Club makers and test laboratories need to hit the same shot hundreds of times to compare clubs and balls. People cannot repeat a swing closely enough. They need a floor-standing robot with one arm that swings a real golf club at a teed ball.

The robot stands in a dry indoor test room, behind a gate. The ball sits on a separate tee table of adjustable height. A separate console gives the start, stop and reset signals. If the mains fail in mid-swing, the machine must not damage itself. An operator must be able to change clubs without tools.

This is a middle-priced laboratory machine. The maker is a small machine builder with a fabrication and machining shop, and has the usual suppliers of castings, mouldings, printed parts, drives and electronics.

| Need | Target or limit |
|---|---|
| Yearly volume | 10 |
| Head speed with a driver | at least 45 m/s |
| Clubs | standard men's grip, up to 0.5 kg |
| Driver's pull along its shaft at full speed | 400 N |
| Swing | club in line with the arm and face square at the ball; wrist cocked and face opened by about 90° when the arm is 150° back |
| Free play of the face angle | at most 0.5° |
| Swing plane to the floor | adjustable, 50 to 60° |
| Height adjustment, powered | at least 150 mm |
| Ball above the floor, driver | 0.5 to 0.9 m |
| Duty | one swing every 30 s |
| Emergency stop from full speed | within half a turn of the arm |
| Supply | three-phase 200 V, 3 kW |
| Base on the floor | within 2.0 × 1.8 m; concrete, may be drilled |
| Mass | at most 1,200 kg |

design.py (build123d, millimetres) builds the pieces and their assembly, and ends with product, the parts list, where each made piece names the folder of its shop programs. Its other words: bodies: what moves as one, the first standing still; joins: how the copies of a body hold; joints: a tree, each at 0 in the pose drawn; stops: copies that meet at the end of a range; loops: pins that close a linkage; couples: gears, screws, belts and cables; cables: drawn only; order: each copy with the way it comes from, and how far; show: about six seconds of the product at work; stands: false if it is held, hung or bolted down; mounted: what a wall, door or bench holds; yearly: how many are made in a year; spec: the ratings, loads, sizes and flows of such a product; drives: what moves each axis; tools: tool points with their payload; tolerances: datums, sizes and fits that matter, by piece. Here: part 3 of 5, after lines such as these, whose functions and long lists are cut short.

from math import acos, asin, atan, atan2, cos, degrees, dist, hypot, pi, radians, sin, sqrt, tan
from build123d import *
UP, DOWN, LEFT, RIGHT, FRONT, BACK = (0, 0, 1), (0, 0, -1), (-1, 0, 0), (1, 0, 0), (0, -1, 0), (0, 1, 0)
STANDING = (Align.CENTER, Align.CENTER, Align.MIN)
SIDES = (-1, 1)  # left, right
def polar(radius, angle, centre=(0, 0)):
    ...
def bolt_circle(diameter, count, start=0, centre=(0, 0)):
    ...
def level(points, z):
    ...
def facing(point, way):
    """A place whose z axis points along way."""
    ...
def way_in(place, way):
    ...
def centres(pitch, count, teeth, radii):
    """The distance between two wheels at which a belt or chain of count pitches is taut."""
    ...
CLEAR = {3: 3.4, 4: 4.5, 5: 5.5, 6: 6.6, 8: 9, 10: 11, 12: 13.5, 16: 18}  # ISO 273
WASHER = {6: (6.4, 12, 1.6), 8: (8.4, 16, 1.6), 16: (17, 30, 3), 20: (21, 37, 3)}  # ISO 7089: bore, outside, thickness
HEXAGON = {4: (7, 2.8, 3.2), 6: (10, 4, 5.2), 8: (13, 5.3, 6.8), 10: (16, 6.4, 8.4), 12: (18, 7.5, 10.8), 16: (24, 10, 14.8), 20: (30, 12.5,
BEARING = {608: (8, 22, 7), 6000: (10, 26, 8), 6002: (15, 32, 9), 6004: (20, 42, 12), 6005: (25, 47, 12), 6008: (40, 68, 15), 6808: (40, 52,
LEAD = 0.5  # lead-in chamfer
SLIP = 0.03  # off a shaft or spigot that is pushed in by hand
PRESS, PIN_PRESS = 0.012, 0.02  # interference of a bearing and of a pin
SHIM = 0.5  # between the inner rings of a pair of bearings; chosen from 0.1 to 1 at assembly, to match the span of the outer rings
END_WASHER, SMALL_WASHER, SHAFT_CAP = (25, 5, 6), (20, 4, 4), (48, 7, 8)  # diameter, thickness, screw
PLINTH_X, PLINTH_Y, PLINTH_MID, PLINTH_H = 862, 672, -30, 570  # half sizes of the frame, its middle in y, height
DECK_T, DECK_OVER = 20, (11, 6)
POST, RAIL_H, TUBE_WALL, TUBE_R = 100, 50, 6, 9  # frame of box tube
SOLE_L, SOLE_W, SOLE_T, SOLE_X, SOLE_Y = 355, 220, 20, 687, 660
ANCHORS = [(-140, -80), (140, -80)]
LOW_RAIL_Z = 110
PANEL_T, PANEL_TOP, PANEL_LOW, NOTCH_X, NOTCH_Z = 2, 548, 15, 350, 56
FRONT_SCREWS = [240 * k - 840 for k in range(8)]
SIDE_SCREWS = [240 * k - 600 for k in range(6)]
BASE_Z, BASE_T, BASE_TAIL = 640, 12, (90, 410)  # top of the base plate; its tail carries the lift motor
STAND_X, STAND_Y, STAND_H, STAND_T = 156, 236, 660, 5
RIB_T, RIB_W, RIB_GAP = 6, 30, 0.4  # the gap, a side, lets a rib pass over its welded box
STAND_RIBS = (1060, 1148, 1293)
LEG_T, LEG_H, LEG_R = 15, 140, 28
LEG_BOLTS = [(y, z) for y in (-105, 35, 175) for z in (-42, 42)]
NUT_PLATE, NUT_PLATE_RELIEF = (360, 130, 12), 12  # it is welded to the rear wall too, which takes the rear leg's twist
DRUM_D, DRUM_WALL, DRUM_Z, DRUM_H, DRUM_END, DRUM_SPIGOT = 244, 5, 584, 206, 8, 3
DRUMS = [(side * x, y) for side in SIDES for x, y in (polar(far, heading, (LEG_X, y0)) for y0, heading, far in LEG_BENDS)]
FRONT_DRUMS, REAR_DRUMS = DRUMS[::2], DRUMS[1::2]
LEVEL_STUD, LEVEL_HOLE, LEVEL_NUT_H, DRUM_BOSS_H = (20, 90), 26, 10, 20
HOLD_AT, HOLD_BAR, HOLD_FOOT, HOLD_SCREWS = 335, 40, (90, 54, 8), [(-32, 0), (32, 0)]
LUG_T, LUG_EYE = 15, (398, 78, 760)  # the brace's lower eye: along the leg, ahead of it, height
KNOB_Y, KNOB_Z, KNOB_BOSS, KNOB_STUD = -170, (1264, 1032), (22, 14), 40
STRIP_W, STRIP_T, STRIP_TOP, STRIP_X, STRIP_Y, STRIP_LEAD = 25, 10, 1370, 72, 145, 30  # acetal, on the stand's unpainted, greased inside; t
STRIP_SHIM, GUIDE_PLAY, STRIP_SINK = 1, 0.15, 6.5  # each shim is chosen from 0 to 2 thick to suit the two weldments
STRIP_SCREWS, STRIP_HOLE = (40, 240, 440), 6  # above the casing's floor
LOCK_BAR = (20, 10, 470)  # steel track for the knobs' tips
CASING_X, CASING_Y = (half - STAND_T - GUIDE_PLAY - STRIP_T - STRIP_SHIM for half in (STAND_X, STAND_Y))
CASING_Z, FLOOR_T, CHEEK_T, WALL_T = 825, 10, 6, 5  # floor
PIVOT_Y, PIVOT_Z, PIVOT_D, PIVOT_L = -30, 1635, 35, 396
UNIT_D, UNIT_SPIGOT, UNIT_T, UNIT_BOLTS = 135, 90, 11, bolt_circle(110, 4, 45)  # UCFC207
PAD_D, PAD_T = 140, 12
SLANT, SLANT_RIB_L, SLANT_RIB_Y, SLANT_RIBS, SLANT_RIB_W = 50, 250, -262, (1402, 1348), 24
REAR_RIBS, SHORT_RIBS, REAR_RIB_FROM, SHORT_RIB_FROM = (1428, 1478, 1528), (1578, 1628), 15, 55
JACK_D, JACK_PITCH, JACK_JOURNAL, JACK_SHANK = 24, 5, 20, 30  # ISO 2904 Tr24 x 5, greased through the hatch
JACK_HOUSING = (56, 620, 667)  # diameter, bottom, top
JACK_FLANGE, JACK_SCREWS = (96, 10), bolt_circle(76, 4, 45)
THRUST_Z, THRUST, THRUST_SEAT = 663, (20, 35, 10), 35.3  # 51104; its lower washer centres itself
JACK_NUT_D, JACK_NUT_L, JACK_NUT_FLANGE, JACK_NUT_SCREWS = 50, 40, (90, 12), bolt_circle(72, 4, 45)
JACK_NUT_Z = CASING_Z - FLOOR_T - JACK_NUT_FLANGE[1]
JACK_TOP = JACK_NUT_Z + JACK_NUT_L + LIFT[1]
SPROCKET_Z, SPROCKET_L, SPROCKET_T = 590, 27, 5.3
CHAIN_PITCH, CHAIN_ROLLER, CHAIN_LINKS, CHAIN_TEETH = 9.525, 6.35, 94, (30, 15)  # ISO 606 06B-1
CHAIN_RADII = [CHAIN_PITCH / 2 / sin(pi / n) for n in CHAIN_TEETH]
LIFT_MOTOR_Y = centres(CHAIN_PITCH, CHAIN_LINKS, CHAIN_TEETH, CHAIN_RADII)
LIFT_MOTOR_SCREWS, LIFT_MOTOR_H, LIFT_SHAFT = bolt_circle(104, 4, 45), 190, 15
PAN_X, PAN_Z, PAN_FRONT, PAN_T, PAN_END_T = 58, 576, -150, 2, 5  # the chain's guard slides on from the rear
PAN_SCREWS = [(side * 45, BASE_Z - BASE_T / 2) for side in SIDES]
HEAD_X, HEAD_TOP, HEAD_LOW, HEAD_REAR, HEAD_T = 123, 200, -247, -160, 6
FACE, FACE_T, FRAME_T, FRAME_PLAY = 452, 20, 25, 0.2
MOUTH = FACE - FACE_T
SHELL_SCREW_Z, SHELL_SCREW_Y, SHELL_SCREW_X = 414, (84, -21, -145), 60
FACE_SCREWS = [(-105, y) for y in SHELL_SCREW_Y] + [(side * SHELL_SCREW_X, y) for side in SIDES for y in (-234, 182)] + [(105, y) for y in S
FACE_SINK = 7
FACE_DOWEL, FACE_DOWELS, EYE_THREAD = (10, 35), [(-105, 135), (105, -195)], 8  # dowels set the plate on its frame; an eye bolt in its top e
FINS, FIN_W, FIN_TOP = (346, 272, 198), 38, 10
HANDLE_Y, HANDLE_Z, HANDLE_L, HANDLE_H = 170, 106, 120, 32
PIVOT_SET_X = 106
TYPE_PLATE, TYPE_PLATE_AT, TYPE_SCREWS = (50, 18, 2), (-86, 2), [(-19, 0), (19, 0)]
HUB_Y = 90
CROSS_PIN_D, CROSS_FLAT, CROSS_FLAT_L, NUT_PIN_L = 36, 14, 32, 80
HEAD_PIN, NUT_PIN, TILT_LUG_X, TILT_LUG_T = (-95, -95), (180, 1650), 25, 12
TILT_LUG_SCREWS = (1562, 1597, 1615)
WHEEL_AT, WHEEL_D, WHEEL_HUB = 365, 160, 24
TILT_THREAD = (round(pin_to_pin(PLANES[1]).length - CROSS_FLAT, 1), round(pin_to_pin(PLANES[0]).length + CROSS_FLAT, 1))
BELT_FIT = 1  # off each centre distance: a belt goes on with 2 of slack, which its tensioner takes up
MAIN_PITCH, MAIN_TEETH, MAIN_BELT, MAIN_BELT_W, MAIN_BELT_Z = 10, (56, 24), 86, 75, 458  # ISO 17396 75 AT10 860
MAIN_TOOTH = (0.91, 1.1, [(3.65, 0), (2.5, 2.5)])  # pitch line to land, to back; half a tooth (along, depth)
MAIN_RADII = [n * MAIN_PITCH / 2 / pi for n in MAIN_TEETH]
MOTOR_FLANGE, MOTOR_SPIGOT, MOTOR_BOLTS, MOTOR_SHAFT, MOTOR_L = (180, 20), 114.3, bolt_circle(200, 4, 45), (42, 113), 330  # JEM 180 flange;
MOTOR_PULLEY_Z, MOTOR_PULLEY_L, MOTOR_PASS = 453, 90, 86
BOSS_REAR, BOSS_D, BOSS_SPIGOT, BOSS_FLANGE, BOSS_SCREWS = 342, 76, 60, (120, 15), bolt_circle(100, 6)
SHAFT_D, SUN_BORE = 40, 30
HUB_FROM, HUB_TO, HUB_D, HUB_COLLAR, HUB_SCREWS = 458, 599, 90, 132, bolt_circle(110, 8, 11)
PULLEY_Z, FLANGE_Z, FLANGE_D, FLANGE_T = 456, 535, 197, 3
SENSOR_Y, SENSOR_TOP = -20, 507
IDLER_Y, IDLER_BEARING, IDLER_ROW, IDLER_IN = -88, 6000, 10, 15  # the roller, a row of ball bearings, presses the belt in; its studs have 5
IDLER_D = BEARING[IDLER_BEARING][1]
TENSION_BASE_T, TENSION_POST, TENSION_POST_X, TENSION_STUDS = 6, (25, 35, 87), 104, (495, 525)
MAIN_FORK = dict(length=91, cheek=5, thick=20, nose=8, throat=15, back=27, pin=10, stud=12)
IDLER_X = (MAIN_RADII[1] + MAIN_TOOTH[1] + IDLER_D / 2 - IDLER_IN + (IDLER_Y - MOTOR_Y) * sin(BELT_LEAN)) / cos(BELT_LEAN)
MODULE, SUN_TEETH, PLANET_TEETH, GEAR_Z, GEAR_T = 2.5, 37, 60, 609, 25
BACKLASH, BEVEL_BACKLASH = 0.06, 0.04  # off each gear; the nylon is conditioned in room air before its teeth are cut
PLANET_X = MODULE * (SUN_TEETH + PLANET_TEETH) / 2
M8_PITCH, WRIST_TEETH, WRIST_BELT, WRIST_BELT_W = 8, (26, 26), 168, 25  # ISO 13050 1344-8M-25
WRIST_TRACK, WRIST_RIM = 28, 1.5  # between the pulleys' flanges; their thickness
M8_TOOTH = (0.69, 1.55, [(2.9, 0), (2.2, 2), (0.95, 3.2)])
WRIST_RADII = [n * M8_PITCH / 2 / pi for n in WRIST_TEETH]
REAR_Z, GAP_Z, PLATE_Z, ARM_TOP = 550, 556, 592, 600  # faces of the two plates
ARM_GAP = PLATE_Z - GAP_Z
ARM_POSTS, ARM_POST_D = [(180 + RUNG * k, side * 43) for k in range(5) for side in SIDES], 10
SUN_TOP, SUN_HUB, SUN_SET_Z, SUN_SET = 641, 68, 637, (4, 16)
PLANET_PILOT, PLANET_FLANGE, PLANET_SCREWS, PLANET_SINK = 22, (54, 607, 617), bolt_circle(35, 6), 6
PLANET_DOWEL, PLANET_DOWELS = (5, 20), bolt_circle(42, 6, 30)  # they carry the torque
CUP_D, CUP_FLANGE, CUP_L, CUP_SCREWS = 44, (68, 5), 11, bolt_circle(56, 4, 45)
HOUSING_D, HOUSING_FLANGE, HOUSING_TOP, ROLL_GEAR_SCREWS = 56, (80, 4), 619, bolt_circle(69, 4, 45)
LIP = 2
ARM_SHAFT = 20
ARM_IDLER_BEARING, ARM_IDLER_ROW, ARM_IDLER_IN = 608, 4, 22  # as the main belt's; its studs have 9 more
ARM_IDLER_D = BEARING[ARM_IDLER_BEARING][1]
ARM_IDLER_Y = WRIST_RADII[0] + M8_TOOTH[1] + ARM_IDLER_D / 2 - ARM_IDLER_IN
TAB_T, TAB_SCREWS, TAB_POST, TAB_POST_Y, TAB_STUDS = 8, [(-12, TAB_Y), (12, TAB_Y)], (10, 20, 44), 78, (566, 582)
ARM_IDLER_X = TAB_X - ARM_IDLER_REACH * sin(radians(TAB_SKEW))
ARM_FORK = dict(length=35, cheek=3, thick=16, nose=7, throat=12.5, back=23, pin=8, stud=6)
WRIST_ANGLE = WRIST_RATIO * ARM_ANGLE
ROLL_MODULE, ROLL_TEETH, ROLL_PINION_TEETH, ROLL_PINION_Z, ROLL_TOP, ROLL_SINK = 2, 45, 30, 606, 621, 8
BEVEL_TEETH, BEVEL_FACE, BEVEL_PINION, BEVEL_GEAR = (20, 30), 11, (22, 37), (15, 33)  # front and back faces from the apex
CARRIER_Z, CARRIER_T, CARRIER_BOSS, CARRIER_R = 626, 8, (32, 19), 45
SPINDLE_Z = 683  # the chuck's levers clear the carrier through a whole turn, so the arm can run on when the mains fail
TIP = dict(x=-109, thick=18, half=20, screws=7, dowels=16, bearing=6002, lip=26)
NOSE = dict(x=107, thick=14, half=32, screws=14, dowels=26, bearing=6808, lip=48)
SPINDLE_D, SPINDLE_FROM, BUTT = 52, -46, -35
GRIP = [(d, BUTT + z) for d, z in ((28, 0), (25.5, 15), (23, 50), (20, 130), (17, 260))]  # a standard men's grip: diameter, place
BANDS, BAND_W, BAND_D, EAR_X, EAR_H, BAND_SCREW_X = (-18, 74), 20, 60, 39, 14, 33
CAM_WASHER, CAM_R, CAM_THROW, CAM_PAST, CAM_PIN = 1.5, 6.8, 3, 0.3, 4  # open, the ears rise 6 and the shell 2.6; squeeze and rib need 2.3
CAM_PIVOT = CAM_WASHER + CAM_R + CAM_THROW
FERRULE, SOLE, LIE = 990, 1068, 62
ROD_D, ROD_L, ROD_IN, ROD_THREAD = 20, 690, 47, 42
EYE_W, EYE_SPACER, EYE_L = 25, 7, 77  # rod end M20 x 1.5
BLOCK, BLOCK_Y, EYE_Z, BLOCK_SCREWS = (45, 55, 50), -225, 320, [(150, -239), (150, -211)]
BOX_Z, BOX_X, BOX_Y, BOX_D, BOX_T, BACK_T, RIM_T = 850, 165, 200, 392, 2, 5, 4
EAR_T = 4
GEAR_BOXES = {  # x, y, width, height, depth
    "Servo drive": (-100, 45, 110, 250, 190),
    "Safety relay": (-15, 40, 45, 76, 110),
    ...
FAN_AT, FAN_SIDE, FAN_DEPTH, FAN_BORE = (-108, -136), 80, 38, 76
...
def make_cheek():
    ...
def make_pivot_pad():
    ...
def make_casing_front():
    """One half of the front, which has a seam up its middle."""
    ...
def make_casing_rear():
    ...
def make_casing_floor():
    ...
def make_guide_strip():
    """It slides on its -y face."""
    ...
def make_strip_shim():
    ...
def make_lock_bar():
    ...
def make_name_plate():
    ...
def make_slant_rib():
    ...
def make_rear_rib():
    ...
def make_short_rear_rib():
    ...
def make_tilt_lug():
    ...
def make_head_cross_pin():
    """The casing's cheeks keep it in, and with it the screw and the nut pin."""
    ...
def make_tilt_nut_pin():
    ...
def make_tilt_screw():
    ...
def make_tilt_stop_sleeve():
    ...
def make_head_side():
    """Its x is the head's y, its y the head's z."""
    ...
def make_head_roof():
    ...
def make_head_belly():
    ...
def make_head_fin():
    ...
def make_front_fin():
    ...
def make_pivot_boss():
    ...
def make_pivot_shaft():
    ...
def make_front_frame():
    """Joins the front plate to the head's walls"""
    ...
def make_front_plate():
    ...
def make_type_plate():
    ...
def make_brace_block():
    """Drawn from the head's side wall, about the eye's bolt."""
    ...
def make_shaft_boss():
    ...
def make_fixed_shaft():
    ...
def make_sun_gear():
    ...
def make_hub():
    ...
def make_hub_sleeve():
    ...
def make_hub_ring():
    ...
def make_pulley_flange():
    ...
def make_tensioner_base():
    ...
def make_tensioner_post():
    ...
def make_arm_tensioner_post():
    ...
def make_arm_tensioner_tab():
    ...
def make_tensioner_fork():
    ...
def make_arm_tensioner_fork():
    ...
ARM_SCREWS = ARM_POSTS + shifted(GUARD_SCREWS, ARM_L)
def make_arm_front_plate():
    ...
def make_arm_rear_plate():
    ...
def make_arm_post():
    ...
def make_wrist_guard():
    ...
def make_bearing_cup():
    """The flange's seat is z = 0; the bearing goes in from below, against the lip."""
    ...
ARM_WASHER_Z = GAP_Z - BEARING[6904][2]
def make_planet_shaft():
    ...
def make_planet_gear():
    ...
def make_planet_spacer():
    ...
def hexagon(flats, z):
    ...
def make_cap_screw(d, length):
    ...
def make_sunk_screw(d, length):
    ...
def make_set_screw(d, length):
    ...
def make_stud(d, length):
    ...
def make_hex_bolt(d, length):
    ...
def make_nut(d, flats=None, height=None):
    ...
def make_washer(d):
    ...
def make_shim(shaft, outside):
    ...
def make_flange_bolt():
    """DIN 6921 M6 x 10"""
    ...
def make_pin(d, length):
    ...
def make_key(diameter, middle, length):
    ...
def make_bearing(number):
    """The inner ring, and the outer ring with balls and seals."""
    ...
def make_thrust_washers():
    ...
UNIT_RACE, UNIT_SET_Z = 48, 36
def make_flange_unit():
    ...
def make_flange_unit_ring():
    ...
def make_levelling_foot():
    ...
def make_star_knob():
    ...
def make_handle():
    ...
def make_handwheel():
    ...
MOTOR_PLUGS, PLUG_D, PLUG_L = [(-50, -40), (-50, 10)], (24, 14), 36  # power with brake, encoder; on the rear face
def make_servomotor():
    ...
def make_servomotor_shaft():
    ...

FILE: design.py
def make_motor_plug(d):
    with BuildPart() as plug:
        revolve(half_section((0, -9), (d, -9, LEAD), (d, 0), (d + 10, 0), (d + 10, 14, 1), (d + 4, 14), (d, PLUG_L), (0, PLUG_L)), Axis.Z)
    return plug.part


PULLEY_SET_Z = MOTOR_PULLEY_L - 5


def make_motor_pulley():
    with BuildPart() as pulley:
        extrude(pulley_outline(MAIN_PITCH, MAIN_TEETH[1], MAIN_TOOTH), amount=MOTOR_PULLEY_L)
        Cylinder(42, 3, align=STANDING)
        holes([(0, 0, 0)], MOTOR_SHAFT[0], MOTOR_PULLEY_L, UP)
        keyway(MOTOR_SHAFT[0], 0, MOTOR_PULLEY_L)
        holes([(0, 40, PULLEY_SET_Z)], 6, 25, FRONT)
    return pulley.part


def make_arm_pulley():
    with BuildPart() as pulley:
        extrude(pulley_outline(MAIN_PITCH, MAIN_TEETH[0], MAIN_TOOTH), amount=FLANGE_Z - PULLEY_Z)
        holes([(0, 0, 0)], HUB_D, FLANGE_Z - PULLEY_Z, UP, counterbore=(150, 52))
        holes(level(HUB_SCREWS, FLANGE_Z - PULLEY_Z), 8, 20)
    return pulley.part


def make_wrist_pulley():
    """Steel, recessed to a web; z = 0 is the middle of the belt."""
    rim = WRIST_TRACK / 2 + WRIST_RIM
    with BuildPart() as pulley:
        extrude(pulley_outline(M8_PITCH, WRIST_TEETH[0], M8_TOOTH), amount=WRIST_TRACK / 2, both=True)
        with Locations(*[(0, 0, side * (rim - WRIST_RIM / 2)) for side in SIDES]):
            Cylinder(WRIST_RADII[0] + 2, WRIST_RIM)
        for side in SIDES:
            holes([(0, 0, side * rim)], 50, rim - 3, (0, 0, -side))
        revolve(half_section((0, SHIM - ARM_GAP / 2), (31, SHIM - ARM_GAP / 2), (34, -rim), (34, ARM_GAP / 2), (0, ARM_GAP / 2)), Axis.Z)
        holes([(0, 0, ARM_GAP / 2)], ARM_SHAFT, ARM_GAP)
        keyway(ARM_SHAFT, -ARM_GAP / 2, ARM_GAP / 2)
    return pulley.part


def toothed_belt(pitch, count, teeth, radii, tooth, width, phase, roller):
    """The second pulley lies on +x and the roller (x, y, diameter) on +y; phase counts pitches from the far end of the first pulley."""
    land, back, half = tooth
    shape = [(-along, depth) for along, depth in half] + half[::-1]
    wheels = [(*roller[:2], -roller[2] / 2 - back), (0, 0, radii[0]), (centres(pitch, count, teeth, radii) - BELT_FIT, 0, radii[1])]
    start = (sum(stretches(wheels)[0]) + radians((270 - wraps(wheels)[1][1]) % 360) * radii[0] + phase * pitch) % pitch
    with BuildPart() as belt:
        with BuildSketch():
            add(loop_outline(wheels, back))
            Polygon(*[on_loop(wheels, start + k * pitch + along, land + depth - 0.15) for k in range(count) for along, depth in shape], align=None, mode=Mode.SUBTRACT)
        extrude(amount=width, dir=UP)
    return belt.part


def make_main_belt():
    return toothed_belt(MAIN_PITCH, MAIN_BELT, MAIN_TEETH, MAIN_RADII, MAIN_TOOTH, MAIN_BELT_W, MAIN_PHASE, (HUB_Y - IDLER_Y, IDLER_X, IDLER_D))


def make_wrist_belt():
    phase = (WRIST_ANGLE - 180) / 360 * WRIST_TEETH[0]
    return toothed_belt(M8_PITCH, WRIST_BELT, WRIST_TEETH, WRIST_RADII, M8_TOOTH, WRIST_BELT_W, phase, (ARM_IDLER_X - PLANET_X, ARM_IDLER_Y, ARM_IDLER_D))


SPROCKET_SET_Z = 18


def make_sprocket(which, bore, hub):
    radius = CHAIN_RADII[which]
    with BuildPart() as sprocket:
        with BuildSketch():
            Circle(radius + 2)
            with PolarLocations(radius + 2, CHAIN_TEETH[which]):
                SlotCenterToCenter(4, CHAIN_ROLLER + 0.1, mode=Mode.SUBTRACT)
        extrude(amount=SPROCKET_T)
        Cylinder(hub / 2, SPROCKET_L, align=STANDING)
        holes([(0, 0, 0)], bore, SPROCKET_L, UP)
        keyway(bore, 0, SPROCKET_L)
        if which:
            holes([(0, hub / 2, SPROCKET_SET_Z)], 6, hub / 2, FRONT)
    return sprocket.part


def make_chain():
    """Rollers between side plates that are drawn unbroken"""
    wheels = [(0, 0, CHAIN_RADII[0]), (LIFT_MOTOR_Y, 0, CHAIN_RADII[1])]
    (arc, run), (small_arc, _) = stretches(wheels)
    rollers = []
    for middle, wrap, teeth, radius in zip((arc / 2, arc + run + small_arc / 2), (arc, small_arc), CHAIN_TEETH, CHAIN_RADII):
        step = 2 * pi * radius / teeth
        for k in range(-(CHAIN_LINKS // 4), CHAIN_LINKS // 4 + 1):
            seated = max(-wrap / 2 / step, min(k, wrap / 2 / step))
            rollers.append(on_loop(wheels, middle + seated * step + (k - seated) * CHAIN_PITCH))
    with BuildPart() as chain:
        with BuildSketch(Plane.XY.offset(-2.7), Plane.XY.offset(SPROCKET_T + 0.2)):
            add(loop_outline(wheels, 4.1))
            add(loop_outline(wheels, -4.1), mode=Mode.SUBTRACT)
        extrude(amount=2.5, dir=UP)
        with BuildSketch(Plane.XY.offset(-0.2)):
            with Locations(*rollers):
                Circle(CHAIN_ROLLER / 2)
        extrude(amount=SPROCKET_T + 0.4)
    return chain.part


def make_lift_motor():
    with BuildPart() as motor:
        with BuildSketch():
            RectangleRounded(90, 90, 6)
        extrude(amount=65)
        revolve(half_section((0, 65), (86, 65), (86, LIFT_MOTOR_H, 5), (0, LIFT_MOTOR_H)), Axis.Z)
        with Locations((-48, 0, 130)):
            Box(20, 40, 40)  # terminal box
        holes(level(LIFT_MOTOR_SCREWS, 0), 8, 16, UP)
        holes([(0, 0, 0)], LIFT_SHAFT + 0.1, 30, UP)
    return motor.part


def make_lift_motor_shaft():
    with BuildPart() as shaft:
        revolve(half_section((0, SPROCKET_Z), (LIFT_SHAFT, SPROCKET_Z, LEAD), (LIFT_SHAFT, BASE_Z + 29.9), (0, BASE_Z + 29.9)), Axis.Z)
        key_seat(*LIFT_KEY)
    return shaft.part


def make_bevel(teeth, mate, bore, faces):
    """Straight bevel gear with its apex at the origin and its back toward +z."""
    cone, reach = atan(teeth / mate), ROLL_MODULE * hypot(teeth, mate) / 2
    small, depth = 1 - BEVEL_FACE / reach, 1.25 * ROLL_MODULE
    side = [polar(r, a, (-ROLL_MODULE * teeth / 2 / cos(cone), 0)) for r, a in flank(ROLL_MODULE, teeth / cos(cone), BEVEL_BACKLASH)]
    root = (2 * (reach * sin(cone) - depth * cos(cone)), reach * cos(cone) + depth * sin(cone))
    with BuildPart(mode=Mode.PRIVATE) as tooth:
        for f in (small, 1):
            with BuildSketch(Plane.XY.rotated((0, degrees(cone), 0)).offset(reach * f)):
                with BuildLine():
                    near, far = ([(x * f, hand * y * f) for x, y in side] for hand in SIDES)
                    ThreePointArc(*near)
                    ThreePointArc(*far)
                    Line(near[-1], far[-1])
                    Polyline(near[0], (-1.2 * depth, near[0][1]), (-1.2 * depth, far[0][1]), far[0])
                make_face()
        loft()
    with BuildPart() as gear:
        revolve(half_section((0, faces[0]), (root[0] * small - 4, faces[0]), (root[0] * (small - 0.01), root[1] * (small - 0.01)), (root[0] * 1.01, root[1] * 1.01),
                             (root[0] - 3, root[1] + 3), (28, root[1] + 3), (28, faces[1]), (0, faces[1])), Axis.Z)
        with PolarLocations(0, teeth):
            add(tooth.part)
        holes([(0, 0, 0)], bore, faces[1], UP)
        keyway(bore, 0, faces[1])
    return gear.part


BALL_D = 35


def make_rod_end():
    """The eye's bore runs along x, the shank along +z."""
    with BuildPart() as end:
        Cylinder(23, 15, rotation=(0, 90, 0))
        fillet(end.edges().filter_by(GeomType.CIRCLE), 3)
        revolve(half_section((0, 19), (14, 19), (27.5, 36), (27.5, EYE_L - 12), (34, EYE_L - 10), (34, EYE_L, 1), (0, EYE_L)), Axis.Z)
        with Locations(*[(0, side * 20, EYE_L - 6) for side in SIDES]):
            Box(30, 10, 14, mode=Mode.SUBTRACT)  # spanner flats
        holes([(0, 0, EYE_L)], ROD_D, 33)
        Sphere(BALL_D / 2 + 0.04, rotation=(0, 90, 0), mode=Mode.SUBTRACT)
    return end.part


def make_rod_end_ball():
    with BuildPart() as ball:
        Sphere(BALL_D / 2)
        Box(BALL_D, BALL_D, EYE_W, mode=Mode.INTERSECT)
        Cylinder(ROD_D / 2 + 0.02, EYE_W, mode=Mode.SUBTRACT)
    return ball.part


def make_eye_spacer():
    return spacer(ROD_D + 0.2, 23.5, EYE_SPACER)


CLIP_LEG, CLIP_SEAT = ROD_D / 2 + 6, 22


def make_clip_bolt():
    """Its bow lies round the upper rod; its legs point outboard."""
    with BuildPart() as bolt:
        with BuildLine():
            Line((42, CLIP_LEG), (-ROD_D, CLIP_LEG))
            ThreePointArc((-ROD_D, CLIP_LEG), (-ROD_D - CLIP_LEG, 0), (-ROD_D, -CLIP_LEG))
            Line((-ROD_D, -CLIP_LEG), (42, -CLIP_LEG))
        with BuildSketch(Plane(origin=(42, CLIP_LEG, 0), z_dir=RIGHT)):
            Circle(6)
        sweep()
    return bolt.part


def make_clip_saddle():
    with BuildPart() as saddle:
        with BuildSketch(Plane.YZ.offset(4)):
            SlotCenterToCenter(2 * CLIP_LEG, 28)
        extrude(amount=CLIP_SEAT - 4)
        extrude(outline((-14, 23, 3), (16, 23, 8), (16, -23, 8), (-14, -23, 3), (-14, -15, 3), (2, -12), (2, 12), (-14, 15, 3), plane=Plane.XZ), amount=17, both=True)  # horns
        with BuildSketch(Plane.XY.offset(-30)):
            with Locations((-ROD_D / 2, 0)):
                SlotCenterToCenter(ROD_D, ROD_D)
        extrude(amount=60, mode=Mode.SUBTRACT)
        holes([(CLIP_SEAT, side * CLIP_LEG, 0) for side in SIDES], 13, 30, LEFT)
    return saddle.part


def make_cam_rod():
    """With its thrust washer and the lever's pin; the thread points to -z."""
    with BuildPart() as rod:
        revolve(half_section((0, -25), (5, -25, 0.4), (5, 0), (8.5, 0), (8.5, CAM_WASHER), (3.8, CAM_WASHER), (3.8, CAM_PIVOT), (0, CAM_PIVOT)), Axis.Z)
        with Locations((0, 0, CAM_PIVOT)):
            Cylinder(CAM_PIN / 2, 8, rotation=(90, 0, 0))
    return rod.part


def make_cam_lever():
    """Shut, just past the cam's dead centre: the handle lies along +x."""
    with BuildPart() as lever:
        with BuildSketch(Plane.XZ):
            add(outline((0, 6), (14, 6), (70, 2, 1), (70, 6, 1), (14, 11, 10), (0, 14)))
            with Locations((-CAM_PAST, CAM_PIVOT - CAM_THROW)):
                Circle(CAM_R)
            with Locations((0, CAM_PIVOT)):
                Circle(CAM_PIN / 2 + 0.03, mode=Mode.SUBTRACT)
        extrude(amount=4, both=True)
        Box(2 * CAM_R + 2, 4, 2 * CAM_PIVOT, align=STANDING, mode=Mode.SUBTRACT)
    return lever.part


def make_sensor(d, length):
    """A threaded barrel; it looks along +z from z = 0."""
    with BuildPart() as sensor:
        revolve(half_section((0, 0), (d, 0, LEAD), (d, -length, LEAD), (7, -length), (6, -length - 8), (0, -length - 8)), Axis.Z)
    return sensor.part


def make_switchgear(width, height, depth):
    """A cased unit with two mounting ears and a row of terminals at each end of its front."""
    with BuildPart() as unit:
        Box(width, height + 26, EAR_T, align=STANDING)
        Box(width, height, depth - 8, align=STANDING)
        with Locations(*[(0, side * (height / 2 - 10)) for side in SIDES]):
            Box(width - 6, 14, depth, align=STANDING)
        holes([(0, side * (height / 2 + 7), EAR_T) for side in SIDES], CLEAR[4], EAR_T)
    return unit.part


def make_fan():
    """Its blades are left off"""
    with BuildPart() as fan:
        with BuildSketch():
            RectangleRounded(FAN_SIDE, FAN_SIDE, 4)
        extrude(amount=EAR_T)
        Cylinder(FAN_SIDE / 2 - 0.5, FAN_DEPTH, align=STANDING)
        holes([(0, 0, FAN_DEPTH)], FAN_BORE, FAN_DEPTH)
        Cylinder(18, FAN_DEPTH, align=STANDING)
        with PolarLocations(0, 2, angular_range=180):
            Box(FAN_BORE + 1, 3, EAR_T, align=STANDING)
        holes(level(FAN_SCREWS, EAR_T), CLEAR[4], EAR_T)
    return fan.part


def make_standoff():
    with BuildPart() as standoff:
        extrude(hexagon(5.5, 0), amount=STANDOFF)
        Cylinder(1.5, 4, align=(Align.CENTER, Align.CENTER, Align.MAX))
        holes([(0, 0, STANDOFF)], 3, 7)
    return standoff.part


def make_grommet(hole, grip):
    with BuildPart() as grommet:
        revolve(half_section((hole - 6, -2, 1), (hole + 3, -2), (hole + 3, 0), (hole, 0), (hole, grip), (hole + 3, grip), (hole + 3, grip + 2), (hole - 6, grip + 2, 1)), Axis.Z)
    return grommet.part


def make_gland():
    with BuildPart() as gland:
        extrude(hexagon(20, 0), amount=16)
        revolve(half_section((0, -8), (LEAD_PORT_D, -8, LEAD), (LEAD_PORT_D, 22, 3), (0, 22)), Axis.Z)
        holes([(0, 0, 22)], 7.2, 30)
    return gland.part


def make_cable_clamp():
    """Band and lining are drawn as one"""
    with BuildPart() as clamp:
        with BuildSketch(Plane.XZ):
            Rectangle(CLAMP_SCREW + 6, 1.6, align=(Align.MIN, Align.MIN))
            with Locations((0, CLAMP_H)):
                Circle(CLAMP_H)
                Circle(CLAMP_D / 2, mode=Mode.SUBTRACT)
        extrude(amount=6, both=True)
        holes([(CLAMP_SCREW, 0, 1.6)], 5.3, 1.6)
    return clamp.part


def make_earth_lug():
    with BuildPart() as lug:
        extrude(outline((-4.5, -4.5, 4), (18, -2.5), (18, 2.5), (-4.5, 4.5, 4)), amount=1.5, dir=UP)
        with Locations((13, 0, 0)):
            Box(10, 5, 5, align=STANDING)
        holes([(0, 0, 1.5)], 4.3, 1.5)
    return lug.part


def make_toothed_washer():
    with BuildPart() as washer:
        with BuildSketch():
            Polygon(*[polar(4 - 0.8 * (k % 2), 15 * k) for k in range(24)], align=None)
            Circle(2.15, mode=Mode.SUBTRACT)
        extrude(amount=0.5)
    return washer.part

def make_mains_plug():
    with BuildPart() as plug:
        revolve(half_section((0, 0), (30, 0), (36, 30), (56, 50), (56, 100), (66, 100), (66, 110), (57, 110), (57, 155), (53, 155), (53, 112), (0, 112)), Axis.Z)
        with Locations(*level(bolt_circle(30, 4), 112)):
            Cylinder(3, 40, align=STANDING)
    return plug.part


def make_inlet(d):
    with BuildPart() as inlet:
        revolve(half_section((0, -22), (d, -22, LEAD), (d, 0), (d + 10, 0), (d + 10, 4), (d - 2, 4), (d - 2, 20, LEAD), (0, 20)), Axis.Z)
    return inlet.part


def make_cable_plug():
    with BuildPart() as plug:
        revolve(half_section((30, 6), (40, 6, 1), (40, 28, 1), (34, 28), (26, 62), (0, 62), (0, 21), (30, 21)), Axis.Z)
    return plug.part


# ---- The club

CLUB_SHAFT, CLUB_TIP = 15.2, 8.5
# Sections of the head from the face back: depth, middle toward the toe, middle above the sole, half length, half height
CLUB_HEAD = [(14, 50, 29, 49, 25), (4, 51, 30, 56, 30), (-20, 53, 30, 60, 31), (-50, 55, 27, 56, 27), (-75, 57, 22, 42, 18), (-90, 58, 19, 22, 9), (-94, 58, 18, 8, 3)]


def make_club_grip():
    with BuildPart() as grip:
        revolve(half_section((0, BUTT), (*GRIP[0], 1), *GRIP[1:], (CLUB_SHAFT, GRIP[-1][1]), (CLUB_SHAFT, BUTT + 4), (0, BUTT + 4)), Axis.Z)
    return grip.part


def make_club_shaft():
    with BuildPart() as shaft:
        revolve(half_section((0, BUTT + 4), (CLUB_SHAFT, BUTT + 4), (CLUB_SHAFT, 250), (CLUB_TIP, FERRULE - 40), (CLUB_TIP, FERRULE + 25), (0, FERRULE + 25)), Axis.Z)
    return shaft.part


def make_club_head():
    """x is the way the face looks, y runs to the heel, z is up from the sole."""
    hosel = Plane(origin=(0, 0, 0), z_dir=(0, cos(radians(LIE)), sin(radians(LIE))))
    with BuildPart() as head:
        for x, toe, z, length, height in CLUB_HEAD:
            with BuildSketch(Plane.YZ.offset(x)):
                with Locations((-toe + 8, z)):
                    Ellipse(length, height)
        loft()
        with Locations(hosel.offset(24)):
            Cone(9, 5.5, SOLE - FERRULE - 24, align=STANDING)
            Sphere(9.5)
        holes([hosel.offset(SOLE - FERRULE).origin], CLUB_TIP, 25, -hosel.z_dir)
    return head.part


# ---- Assembly

def at_each(place, points, z, way=UP):
    return [place * facing((x, y, z), way) for x, y in points]


def rod_end_at(rod, eye):
    along, bolt = way_in(rod, UP), way_in(eye, UP)
    return Plane(origin=eye.position, x_dir=bolt - along * bolt.dot(along), z_dir=along).location


YZ, XZ, OVER = Plane.YZ.location, Plane.XZ.location, Rot(X=180)
TURNS = [Pos(0, PLINTH_MID) * Rot(Z=angle) for angle in (0, 180)]
SOLES = [turn * Pos(side * SOLE_X, -SOLE_Y) for turn in TURNS for side in SIDES]
LONG_RAIL, SHORT_RAIL = Pos(0, POST / 2 - PLINTH_Y) * Rot(Z=-90) * XZ, Pos(PLINTH_X - POST / 2, 0) * XZ
RAIL_Z = PLINTH_H - DECK_T - RAIL_H / 2
FRONT_PANELS, SIDE_PANELS = [turn * Pos(0, -PLINTH_Y) * XZ for turn in TURNS], [turn * Pos(PLINTH_X, 0) * YZ for turn in TURNS]
ON_DECK, UNDER_DECK = at_each(Pos(), REAR_DRUMS, PLINTH_H), at_each(Pos(), REAR_DRUMS, PLINTH_H - DECK_T, DOWN)
CUPS = [ARM * Pos(PLANET_X, 0, ARM_TOP), ARM * Pos(PLANET_X, 0, REAR_Z) * OVER, WRIST * Pos(Z=REAR_Z) * OVER]
END_WASHERS = [Pos(Z=SPROCKET_Z) * OVER, TILT * Pos(Z=-CROSS_FLAT - 0.2) * OVER, TILT * Pos(Z=WHEEL_AT + WHEEL_HUB), *[shaft * Pos(Z=ARM_WASHER_Z) * OVER for shaft in (PLANET, CARRIER)]]
SMALL_WASHERS = [ROLL * Pos(Z=ROLL_PINION_Z) * OVER, ROLL * Pos(Z=SPINDLE_Z - BEVEL_PINION[0]), SPINDLE * Pos(Z=TIP["x"] - BEARING[6002][2]) * OVER]
SHAFT_CAPS = [Pos(Z=JACK_TOP), SHAFT * Pos(Z=BOSS_REAR) * OVER, SHAFT * Pos(Z=SUN_TOP)]
HUB_BEARINGS = [ARM * Pos(Z=z) for z in (HUB_FROM, HUB_TO - BEARING[6008][2])]
ROLL_BEARINGS = [ROLL * Pos(Z=CARRIER_Z + CARRIER_BOSS[1] - k * BEARING[6901][2]) for k in (2, 1)]
WRIST_BEARING = WRIST * Pos(Z=HOUSING_TOP - LIP - BEARING[6005][2])
TIP_PLACE, NOSE_PLACE = CLUB_LINE * Pos(Z=TIP["x"]) * Rot(Y=180), CLUB_LINE * Pos(Z=NOSE["x"])
CAMS = [SPINDLE * Plane(origin=(-side * BAND_SCREW_X, EAR_H, z + BAND_W / 2), x_dir=(0, 0, -side), z_dir=BACK).location for side, z in zip(SIDES, BANDS)]
KNOBS = [facing((CASING_X + LOCK_BAR[1] + KNOB_STUD, KNOB_Y, z), RIGHT) for z in KNOB_Z]
STRIPS = [Rot(Z=angle) * Pos(side * apart, -half, CASING_Z) for angle, apart, half in ((0, STRIP_X, CASING_Y), (90, STRIP_Y, CASING_X), (180, STRIP_X, CASING_Y), (270, STRIP_Y, CASING_X)) for side in SIDES]
SLANTS = [Pos(RIB_GAP, SLANT_RIB_Y, z) * Rot(X=SLANT) for z in SLANT_RIBS]
IDLER_RINGS = [MAIN_IDLER * Pos(Z=MAIN_FORK["cheek"] + SHIM + k * BEARING[IDLER_BEARING][2]) for k in range(IDLER_ROW)]
ARM_IDLER_RINGS = [ARM_IDLER * Pos(Z=ARM_FORK["cheek"] + SHIM + k * BEARING[ARM_IDLER_BEARING][2]) for k in range(ARM_IDLER_ROW)]
RESISTOR_PLACE = BOX * Plane(origin=(0, BOX_T - BOX_Y, RESISTOR_Z), x_dir=UP, z_dir=BACK).location
PAN, HATCH = Pos(0, BASE_TAIL[1]) * XZ, Pos(0, HATCH_Y) * XZ
INLETS = [facing((side * INLET_X, HATCH_Y, INLET_Z), BACK) for side in SIDES]
EARTHS = [BOX * Pos(*EARTH_AT, BACK_T), BOX * Pos(*BOND_AT, BACK_T) * Rot(Z=180), Pos(*STAND_EARTH, BASE_Z) * Rot(Z=-90),
          HATCH * Pos(*HATCH_EARTH, STAND_T) * Rot(Z=180), BOX * Pos(*DOOR_EARTH, BOX_D) * Rot(Y=180)]
LIMITS = [facing((LIMIT_X, -CASING_Y - LIMIT_GAP, z), BACK) for z in LIMIT_Z]
MAINS_PLUG = (-915, -860, 33)
BOARD_PLACE = BOX * Pos(*BOARD_AT, BACK_T + STANDOFF)
EYE_HALF = EYE_W / 2 + EYE_SPACER
MAIN_STUDS = [HEAD * Pos(0, IDLER_Y, z) * YZ for z in TENSION_STUDS]
ARM_STUDS = [TAB * facing((0, 0, z), BACK) for z in TAB_STUDS]


def on_back(name):
    x, y, *size = GEAR_BOXES[name]
    return BOX * Pos(x, y, BACK_T) * make_switchgear(*size)


def copies(piece, places):
    return [place * piece for place in places]


if __name__ == "__main__":
    rings = {number: make_bearing(number) for number in BEARING}
    thrust = make_thrust_washers()
    assembly = Compound(children=[
        *copies(make_sole_plate(), SOLES),  # Sole plate
        *copies(make_pin(16, 55), [p for sole in SOLES for p in at_each(sole, ANCHORS, 0)]),  # Anchor stud
        *copies(make_washer(16), [p for sole in SOLES for p in at_each(sole, ANCHORS, SOLE_T)]),  # Anchor washer
        *copies(make_nut(16), [p for sole in SOLES for p in at_each(sole, ANCHORS, SOLE_T + WASHER[16][2])]),  # Anchor nut
        *copies(make_left_post(), [turn * Pos(POST / 2 - PLINTH_X, POST / 2 - PLINTH_Y, SOLE_T) for turn in TURNS]),  # Left post
        *copies(make_right_post(), [turn * Pos(PLINTH_X - POST / 2, POST / 2 - PLINTH_Y, SOLE_T) for turn in TURNS]),  # Right post
        *copies(make_long_rail(), [turn * Pos(Z=RAIL_Z) * LONG_RAIL for turn in TURNS]),  # Long rail
        *copies(make_short_rail(), [turn * Pos(Z=RAIL_Z) * SHORT_RAIL for turn in TURNS]),  # Short rail
        *copies(make_long_tie(), [turn * Pos(Z=LOW_RAIL_Z) * LONG_RAIL for turn in TURNS]),  # Long tie
        *copies(make_short_tie(), [turn * Pos(Z=LOW_RAIL_Z) * SHORT_RAIL for turn in TURNS]),  # Short tie
        Pos(Z=PLINTH_H - DECK_T) * make_deck(),  # Deck-1
        *copies(make_front_panel(), FRONT_PANELS),  # Front panel
        *copies(make_side_panel(), SIDE_PANELS),  # Side panel
        *copies(make_flange_bolt(), [p for panels, row in ((FRONT_PANELS, FRONT_SCREWS), (SIDE_PANELS, SIDE_SCREWS)) for panel in panels for p in at_each(panel, panel_screws(row), PANEL_T)]),  # Panel screw

        Pos(Z=BASE_Z - BASE_T) * make_base_plate(),  # Base plate-1
        Pos(-STAND_X, 0, BASE_Z) * YZ * make_left_stand_side(),  # Left stand side-1
        Pos(STAND_X - STAND_T, 0, BASE_Z) * YZ * make_right_stand_side(),  # Right stand side-1
        Pos(0, STAND_T - STAND_Y, BASE_Z) * XZ * make_left_stand_front(),  # Left stand front-1
        Pos(0, STAND_T - STAND_Y, BASE_Z) * XZ * make_right_stand_front(),  # Right stand front-1
        Pos(0, STAND_Y, BASE_Z) * XZ * make_stand_rear(),  # Stand rear-1
        *copies(make_nut_plate(), [Pos(x, 0, BASE_Z + LEG_H / 2) * YZ for x in (STAND_T - STAND_X, STAND_X - STAND_T - NUT_PLATE[2])]),  # Nut plate
        *copies(make_stand_rib(), [Pos(Z=z) for z in STAND_RIBS]),  # Stand rib
        *copies(make_knob_boss(), [facing((STAND_X, KNOB_Y, z), RIGHT) for z in KNOB_Z]),  # Knob boss
        *copies(make_star_knob(), KNOBS),  # Star knob
        *copies(make_leg(), [Pos(Z=BASE_Z + LEG_H / 2) * Rot(Y=angle) for angle in (180, 0)]),  # Leg
        *copies(make_hex_bolt(12, 35), [facing((side * (STAND_X + LEG_T), y, BASE_Z + LEG_H / 2 + z), (side, 0, 0)) for side in SIDES for y, z in LEG_BOLTS]),  # Leg bolt
        *copies(make_drum_tube(), at_each(Pos(), DRUMS, DRUM_Z + DRUM_END)),  # Drum tube
        *copies(make_drum_lid(), at_each(Pos(), DRUMS, DRUM_Z + DRUM_H - DRUM_END)),  # Drum lid
        *copies(make_drum_floor(), at_each(Pos(), DRUMS, DRUM_Z + DRUM_END, DOWN)),  # Drum floor
        *copies(make_levelling_foot(), at_each(Pos(), FRONT_DRUMS, PLINTH_H)),  # Levelling foot
        *copies(make_stud(*LEVEL_STUD), at_each(Pos(), REAR_DRUMS, DRUM_Z + DRUM_BOSS_H)),  # Levelling stud
        *copies(make_washer(LEVEL_STUD[0]), ON_DECK + UNDER_DECK),  # Levelling washer
        *copies(make_nut(LEVEL_STUD[0], height=LEVEL_NUT_H), [p * Pos(Z=WASHER[LEVEL_STUD[0]][2]) for p in ON_DECK]),  # Levelling nut
        *copies(make_nut(LEVEL_STUD[0]), [p * Pos(Z=WASHER[LEVEL_STUD[0]][2]) for p in UNDER_DECK]),  # Hold down nut
        *copies(make_hold_down_post(), [hold * Pos(Z=HOLD_FOOT[2]) for hold in HOLDS]),  # Hold down post
        *copies(make_hold_down_foot(), HOLDS),  # Hold down foot
        *copies(make_cap_screw(10, 25), [p for hold in HOLDS for p in at_each(hold, HOLD_SCREWS, HOLD_FOOT[2])]),  # Hold down screw
        *copies(make_brace_lug(), [eye * Pos(Z=-EYE_HALF - LUG_T / 2) * Rot(Y=angle) for eye, angle in zip(LOW_EYES, (180, 0))]),  # Brace lug

        Pos() * make_jack_housing(),  # Jack housing-1
        *copies(make_cap_screw(8, 20), at_each(Pos(), JACK_SCREWS, BASE_Z + JACK_FLANGE[1])),  # Jack housing screw
        Pos(Z=JACK_HOUSING[1]) * rings[6004][0],  # Jack bearing inner-1
        Pos(Z=JACK_HOUSING[1]) * rings[6004][1],  # Jack bearing outer-1
        Pos(Z=THRUST_Z) * thrust[0],  # Thrust bearing seat-1
        Pos(Z=THRUST_Z + THRUST[2] / 2) * thrust[1],  # Thrust bearing runner-1
        JACK * make_jack_screw(),  # Jack screw-1
        Pos(Z=SPROCKET_Z + SPROCKET_L) * make_jack_spacer(),  # Jack spacer-1
        JACK * keyed(*JACK_KEY) * make_key(*JACK_KEY),  # Jack key-1
        JACK * Pos(Z=SPROCKET_Z) * make_sprocket(0, JACK_JOURNAL, 50),  # Jack sprocket-1
        Pos(Z=SPROCKET_Z) * Rot(Z=90) * make_chain(),  # Lift chain-1
        Pos(0, LIFT_MOTOR_Y, BASE_Z) * Rot(Z=90) * make_lift_motor(),  # Lift motor-1
        *copies(make_washer(8), at_each(LIFT_MOTOR, LIFT_MOTOR_SCREWS, BASE_Z - BASE_T, DOWN)),  # Lift motor washer
        *copies(make_cap_screw(8, 25), at_each(LIFT_MOTOR, LIFT_MOTOR_SCREWS, BASE_Z - BASE_T - WASHER[8][2], DOWN)),  # Lift motor screw
        LIFT_MOTOR * make_lift_motor_shaft(),  # Lift motor shaft-1
        LIFT_MOTOR * keyed(*LIFT_KEY) * make_key(*LIFT_KEY),  # Lift motor key-1
        LIFT_MOTOR * Pos(Z=SPROCKET_Z) * make_sprocket(1, LIFT_SHAFT, 34),  # Motor sprocket-1
        LIFT_MOTOR * facing((0, LIFT_SHAFT / 2 + 10, SPROCKET_Z + SPROCKET_SET_Z), BACK) * make_set_screw(6, 10),  # Sprocket set screw-1
        Pos(0, PAN_FRONT - 2, PAN_Z) * XZ * make_chain_guard_front(),  # Chain guard front-1
        PAN * make_chain_guard(),  # Chain guard-1
        PAN * Pos(Z=-PAN_END_T) * make_chain_guard_end(),  # Chain guard end-1
        *copies(make_cap_screw(5, 12), at_each(PAN, PAN_SCREWS, -PAN_END_T, DOWN)),  # Chain guard screw
        *copies(make_end_washer(), END_WASHERS),  # End washer
        *copies(make_sunk_screw(6, 16), [p * Pos(Z=END_WASHER[1]) for p in END_WASHERS]),  # End screw
        *copies(make_small_end_washer(), SMALL_WASHERS),  # Small end washer
        *copies(make_sunk_screw(4, 10), [p * Pos(Z=SMALL_WASHER[1]) for p in SMALL_WASHERS]),  # Small end screw
        *copies(make_shaft_cap(), SHAFT_CAPS),  # Shaft cap
        *copies(make_sunk_screw(8, 20), [p * Pos(Z=SHAFT_CAP[1]) for p in SHAFT_CAPS]),  # Shaft cap screw

        Pos(Z=CASING_Z - FLOOR_T) * make_casing_floor(),  # Casing floor-1
        *copies(make_cheek(), [Pos(x, PIVOT_Y, PIVOT_Z) * YZ for x in (-CASING_X, CASING_X - CHEEK_T)]),  # Cheek
        *copies(make_casing_front(), [Pos(0, WALL_T / 2 - CASING_Y, CASING_Z) * Rot(Z=angle) * XZ * Pos(Z=-WALL_T / 2) for angle in (180, 0)]),  # Casing front
        Pos(0, CASING_Y, CASING_Z) * XZ * make_casing_rear(),  # Casing rear-1
        *copies(make_strip_shim(), [strip * XZ for strip in STRIPS]),  # Strip shim
        *copies(make_guide_strip(), [strip * Pos(0, -STRIP_SHIM) for strip in STRIPS]),  # Guide strip
        *copies(make_cap_screw(5, 10), [strip * facing((0, STRIP_SINK - STRIP_T - STRIP_SHIM, z), FRONT) for strip in STRIPS for z in STRIP_SCREWS]),  # Strip screw
        Pos(CASING_X + LOCK_BAR[1] / 2, KNOB_Y, CASING_Z) * Rot(Z=90) * make_lock_bar(),  # Lock bar-1
        *copies(make_slant_rib(), [slant * Pos(Z=-RIB_T) for slant in SLANTS]),  # Slant rib
        SLANTS[0] * make_name_plate(),  # Name plate-1
        *copies(make_rear_rib(), [Pos(Z=z) * Rot(Z=180) for z in REAR_RIBS]),  # Rear rib
        *copies(make_short_rear_rib(), [Pos(Z=z) * Rot(Z=180) for z in SHORT_RIBS]),  # Short rear rib
        *copies(make_tilt_lug(), [Pos(x, *NUT_PIN) * YZ for x in (-TILT_LUG_X - TILT_LUG_T, TILT_LUG_X)]),  # Tilt lug
        *copies(make_cap_screw(6, 16), [facing((side * (TILT_LUG_X + TILT_LUG_T / 2), CASING_Y, z), BACK) for side in SIDES for z in TILT_LUG_SCREWS]),  # Tilt lug screw
        *copies(make_pivot_pad(), [unit * Pos(Z=-PAD_T) for unit in UNITS]),  # Pivot pad
        Pos(Z=JACK_NUT_Z) * make_jack_nut(),  # Jack nut-1
        *copies(make_cap_screw(8, 20), at_each(Pos(), JACK_NUT_SCREWS, CASING_Z)),  # Jack nut screw
        *copies(make_flange_unit(), UNITS),  # Pivot bearing housing
        *copies(make_hex_bolt(12, 25), [p for unit in UNITS for p in at_each(unit, UNIT_BOLTS, UNIT_T)]),  # Pivot bearing bolt
        *copies(make_flange_unit_ring(), UNITS),  # Pivot bearing inner
        *copies(make_set_screw(8, 8), [unit * facing((PIVOT_D / 2 + 8, 0, UNIT_SET_Z), RIGHT) for unit in UNITS]),  # Pivot bearing set screw
        TILT * Rot(Y=-90) * make_head_cross_pin(),  # Head cross pin-1
        TILT_NUT * Rot(Y=-90) * make_tilt_nut_pin(),  # Tilt nut pin-1
        TILT * make_tilt_screw(),  # Tilt screw-1
        TILT * Pos(Z=TILT_THREAD[1]) * make_tilt_stop_sleeve(),  # Tilt stop sleeve-1
        TILT * keyed(*WHEEL_KEY) * make_key(*WHEEL_KEY),  # Handwheel key-1
        TILT * Pos(Z=WHEEL_AT) * make_handwheel(),  # Handwheel-1

        *copies(make_head_side(), [HEAD * Pos(x, 0) * YZ for x in (-HEAD_X, HEAD_X - HEAD_T)]),  # Head side
        HEAD * Pos(0, HEAD_TOP) * XZ * make_head_roof(),  # Head roof-1
        HEAD * Pos(0, HEAD_LOW + HEAD_T) * XZ * make_head_belly(),  # Head belly-1
        HEAD * Pos(Z=FINS[0]) * make_front_fin(),  # Front fin-1
        *copies(make_head_fin(), [HEAD * Pos(Z=z) for z in FINS[1:]]),  # Head fin
        *copies(make_pivot_boss(), PIVOT_BOSSES),  # Pivot boss
        *copies(make_set_screw(10, 12), [boss * facing((PIVOT_D / 2 + 12, 0, PIVOT_SET_X), RIGHT) for boss in PIVOT_BOSSES]),  # Pivot set screw
        HEAD * YZ * make_pivot_shaft(),  # Pivot shaft-1
        *copies(make_handle(), [HEAD * Plane(origin=(side * HEAD_X, HANDLE_Y, HANDLE_Z), x_dir=UP, z_dir=(side, 0, 0)).location for side in SIDES]),  # Handle
        *copies(make_cap_screw(6, 16), [HEAD * facing((side * (HEAD_X - HEAD_T), HANDLE_Y, HANDLE_Z + end * HANDLE_L / 2), (-side, 0, 0)) for side in SIDES for end in SIDES]),  # Handle screw
        *copies(make_brace_block(), [HEAD * Pos(side * HEAD_X, BLOCK_Y, EYE_Z) * Rot(Z=90 - 90 * side) for side in SIDES]),  # Brace block
        *copies(make_cap_screw(8, 16), at_each(HEAD, [(side * x, y) for side in SIDES for x, y in BLOCK_SCREWS], FINS[0] + RIB_T)),  # Brace block screw
        HEAD * Pos(Z=MOUTH - FRAME_T) * make_front_frame(),  # Front frame-1
        *copies(make_cap_screw(6, 16), [HEAD * facing((side * HEAD_X, y, SHELL_SCREW_Z), (side, 0, 0)) for side in SIDES for y in SHELL_SCREW_Y]
                + [HEAD * facing((side * SHELL_SCREW_X, y, SHELL_SCREW_Z), way) for y, way in ((HEAD_LOW, FRONT), (HEAD_TOP, BACK)) for side in SIDES]),  # Frame screw
        *copies(make_pin(FACE_DOWEL[0] + PIN_PRESS / 2, FACE_DOWEL[1]), at_each(HEAD, FACE_DOWELS, MOUTH - FRAME_T)),  # Face dowel
        HEAD * Pos(Z=MOUTH) * make_front_plate(),  # Front plate-1
        *copies(make_cap_screw(6, 20), at_each(HEAD, FACE_SCREWS[:-2], FACE - FACE_SINK)),  # Face screw
        HEAD * Pos(*TYPE_PLATE_AT, FACE) * make_type_plate(),  # Type plate-1
        *copies(make_cap_screw(4, 8), at_each(HEAD * Pos(*TYPE_PLATE_AT), TYPE_SCREWS, FACE + TYPE_PLATE[2])),  # Type plate screw
        MOTOR * make_servomotor(),  # Servomotor-1
        *copies(make_cap_screw(12, 35), at_each(MOTOR, MOTOR_BOLTS, -MOTOR_FLANGE[1], DOWN)),  # Servomotor screw
        MOTOR * facing((*MOTOR_PLUGS[0], -MOTOR_L), DOWN) * make_motor_plug(PLUG_D[0]),  # Motor plug-1
        MOTOR * facing((*MOTOR_PLUGS[1], -MOTOR_L), DOWN) * make_motor_plug(PLUG_D[1]),  # Encoder plug-1
        ROTOR * make_servomotor_shaft(),  # Servomotor shaft-1
        ROTOR * keyed(*MOTOR_KEY) * make_key(*MOTOR_KEY),  # Servomotor key-1
        ROTOR * Pos(Z=MOTOR_PULLEY_Z - MOUTH) * make_motor_pulley(),  # Motor pulley-1
        ROTOR * facing((0, MOTOR_SHAFT[0] / 2 + 10, MOTOR_PULLEY_Z - MOUTH + PULLEY_SET_Z), BACK) * make_set_screw(6, 10),  # Pulley set screw-1
        HEAD * Pos(0, HUB_Y, MAIN_BELT_Z) * Rot(Z=-90) * make_main_belt(),  # Main belt-1
        HEAD * Pos(0, SENSOR_Y, SENSOR_TOP) * make_sensor(18, 85),  # Home sensor-1
        HEAD * Pos(0, SENSOR_Y, FACE) * make_nut(18, 24, 4),  # Home sensor nut-1
        HEAD * Pos(Z=FACE) * make_tensioner_base(),  # Tensioner base-1
        HEAD * Pos(TENSION_POST_X, IDLER_Y, FACE + TENSION_BASE_T) * make_tensioner_post(),  # Tensioner post-1
        *copies(make_washer(6), at_each(HEAD, FACE_SCREWS[-2:], FACE + TENSION_BASE_T)),  # Tensioner washer
        *copies(make_cap_screw(6, 35), at_each(HEAD, FACE_SCREWS[-2:], FACE + TENSION_BASE_T + WASHER[6][2])),  # Tensioner screw
        MAIN_IDLER * make_tensioner_fork(),  # Tensioner fork-1
        MAIN_IDLER * Pos(Z=LEAD) * make_pin(MAIN_FORK["pin"] + PIN_PRESS / 2, MAIN_FORK["length"] - 2 * LEAD),  # Tensioner pin-1
        *copies(rings[IDLER_BEARING][0], IDLER_RINGS),  # Tensioner bearing inner
        *copies(rings[IDLER_BEARING][1], IDLER_RINGS),  # Tensioner bearing outer
        *copies(make_shim(MAIN_FORK["pin"], MAIN_FORK["pin"] + 4), [IDLER_RINGS[0] * Pos(Z=-SHIM), IDLER_RINGS[-1] * Pos(Z=BEARING[IDLER_BEARING][2])]),  # Tensioner shim
        *copies(make_stud(MAIN_FORK["stud"], 80), [stud * Pos(Z=IDLER_X + MAIN_FORK["throat"] + 81) for stud in MAIN_STUDS]),  # Tensioner stud
        *copies(make_nut(MAIN_FORK["stud"]), [stud * Pos(Z=x) for x in (TENSION_POST_X - HEXAGON[MAIN_FORK["stud"]][2], TENSION_POST_X + TENSION_POST[0]) for stud in MAIN_STUDS]),  # Tensioner nut
        SHAFT * make_shaft_boss(),  # Shaft boss-1
        *copies(make_cap_screw(8, 30), at_each(HEAD * Pos(0, HUB_Y), BOSS_SCREWS, MOUTH - BOSS_FLANGE[1], DOWN)),  # Boss screw
        SHAFT * make_fixed_shaft(),  # Fixed shaft-1
        SHAFT * keyed(*BOSS_KEY) * make_key(*BOSS_KEY),  # Boss key-1
        SHAFT * keyed(*SUN_KEY) * make_key(*SUN_KEY),  # Sun key-1
        SHAFT * make_sun_gear(),  # Sun gear-1
        SHAFT * facing((0, -SUN_BORE / 2 - SUN_SET[1] + SLIP / 2, SUN_SET_Z), FRONT) * make_set_screw(*SUN_SET),  # Sun set screw-1

        ARM * make_hub(),  # Hub-1
        *copies(rings[6008][0], HUB_BEARINGS),  # Hub bearing inner
        *copies(rings[6008][1], HUB_BEARINGS),  # Hub bearing outer
        SHAFT * Pos(Z=HUB_FROM + BEARING[6008][2]) * make_hub_sleeve(),  # Hub sleeve-1
        SHAFT * Pos(Z=HUB_TO - BEARING[6008][2] - SHIM) * make_shim(SHAFT_D, 47),  # Hub shim-1

        ARM * make_hub_ring(),  # Hub ring-1
        ARM * Pos(Z=FLANGE_Z) * make_pulley_flange(),  # Pulley flange-1
        ARM * Pos(Z=PULLEY_Z) * make_arm_pulley(),  # Arm pulley-1
        *copies(make_cap_screw(8, 80), at_each(ARM, HUB_SCREWS, ARM_TOP)),  # Hub screw
        ARM * Pos(Z=PLATE_Z) * make_arm_front_plate(),  # Arm front plate-1
        ARM * Pos(Z=REAR_Z) * make_arm_rear_plate(),  # Arm rear plate-1
        *copies(make_arm_post(), at_each(ARM, ARM_POSTS, GAP_Z)),  # Arm post
        WRIST * Pos(Z=GAP_Z) * make_wrist_guard(),  # Wrist guard-1
        *copies(make_sunk_screw(5, 16), at_each(ARM, ARM_SCREWS, ARM_TOP) + at_each(ARM, ARM_SCREWS, REAR_Z, DOWN)),  # Arm screw
        *copies(make_bearing_cup(), CUPS),  # Bearing cup
        *copies(make_sunk_screw(4, 10), [p for cup in CUPS for p in at_each(cup, CUP_SCREWS, CUP_FLANGE[1])]),  # Cup screw
        *copies(rings[6904][0], [cup * Pos(Z=CUP_FLANGE[1] - CUP_L) for cup in CUPS]),  # Cup bearing inner
        *copies(rings[6904][1], [cup * Pos(Z=CUP_FLANGE[1] - CUP_L) for cup in CUPS]),  # Cup bearing outer
        PLANET_SHAFT * make_planet_shaft(),  # Planet shaft-1
        PLANET * Pos(Z=GEAR_Z) * make_planet_gear(),  # Planet gear-1
        *copies(make_cap_screw(4, 20), at_each(PLANET, PLANET_SCREWS, GEAR_Z + GEAR_T - PLANET_SINK)),  # Planet screw
        *copies(make_pin(PLANET_DOWEL[0] + PIN_PRESS / 2, PLANET_DOWEL[1]), at_each(PLANET, PLANET_DOWELS, PLANET_FLANGE[1])),  # Planet dowel
        PLANET * Pos(Z=PLATE_Z) * make_planet_spacer(),  # Planet spacer-1
        *copies(make_key(*PULLEY_KEY), [shaft * keyed(*PULLEY_KEY) for shaft in (PLANET_SHAFT, CARRIER)]),  # Pulley key
        *copies(make_wrist_pulley(), [shaft * Pos(Z=GAP_Z + ARM_GAP / 2) for shaft in (PLANET_SHAFT, CARRIER)]),  # Wrist pulley
        *copies(make_shim(ARM_SHAFT, 25), [shaft * Pos(Z=GAP_Z) for shaft in (PLANET_SHAFT, CARRIER)]),  # Pulley shim
        ARM * Pos(PLANET_X, 0, GAP_Z + (ARM_GAP - WRIST_BELT_W) / 2) * make_wrist_belt(),  # Wrist belt-1
        TAB * Pos(Z=ARM_TOP) * make_arm_tensioner_tab(),  # Arm tensioner tab-1
        TAB * Pos(0, TAB_POST_Y, ARM_TOP - TAB_POST[2]) * Rot(Z=90) * make_arm_tensioner_post(),  # Arm tensioner post-1
        *copies(make_sunk_screw(5, 16), at_each(TAB, TAB_SCREWS, ARM_TOP + TAB_T)),  # Tab screw
        ARM_IDLER * make_arm_tensioner_fork(),  # Arm tensioner fork-1
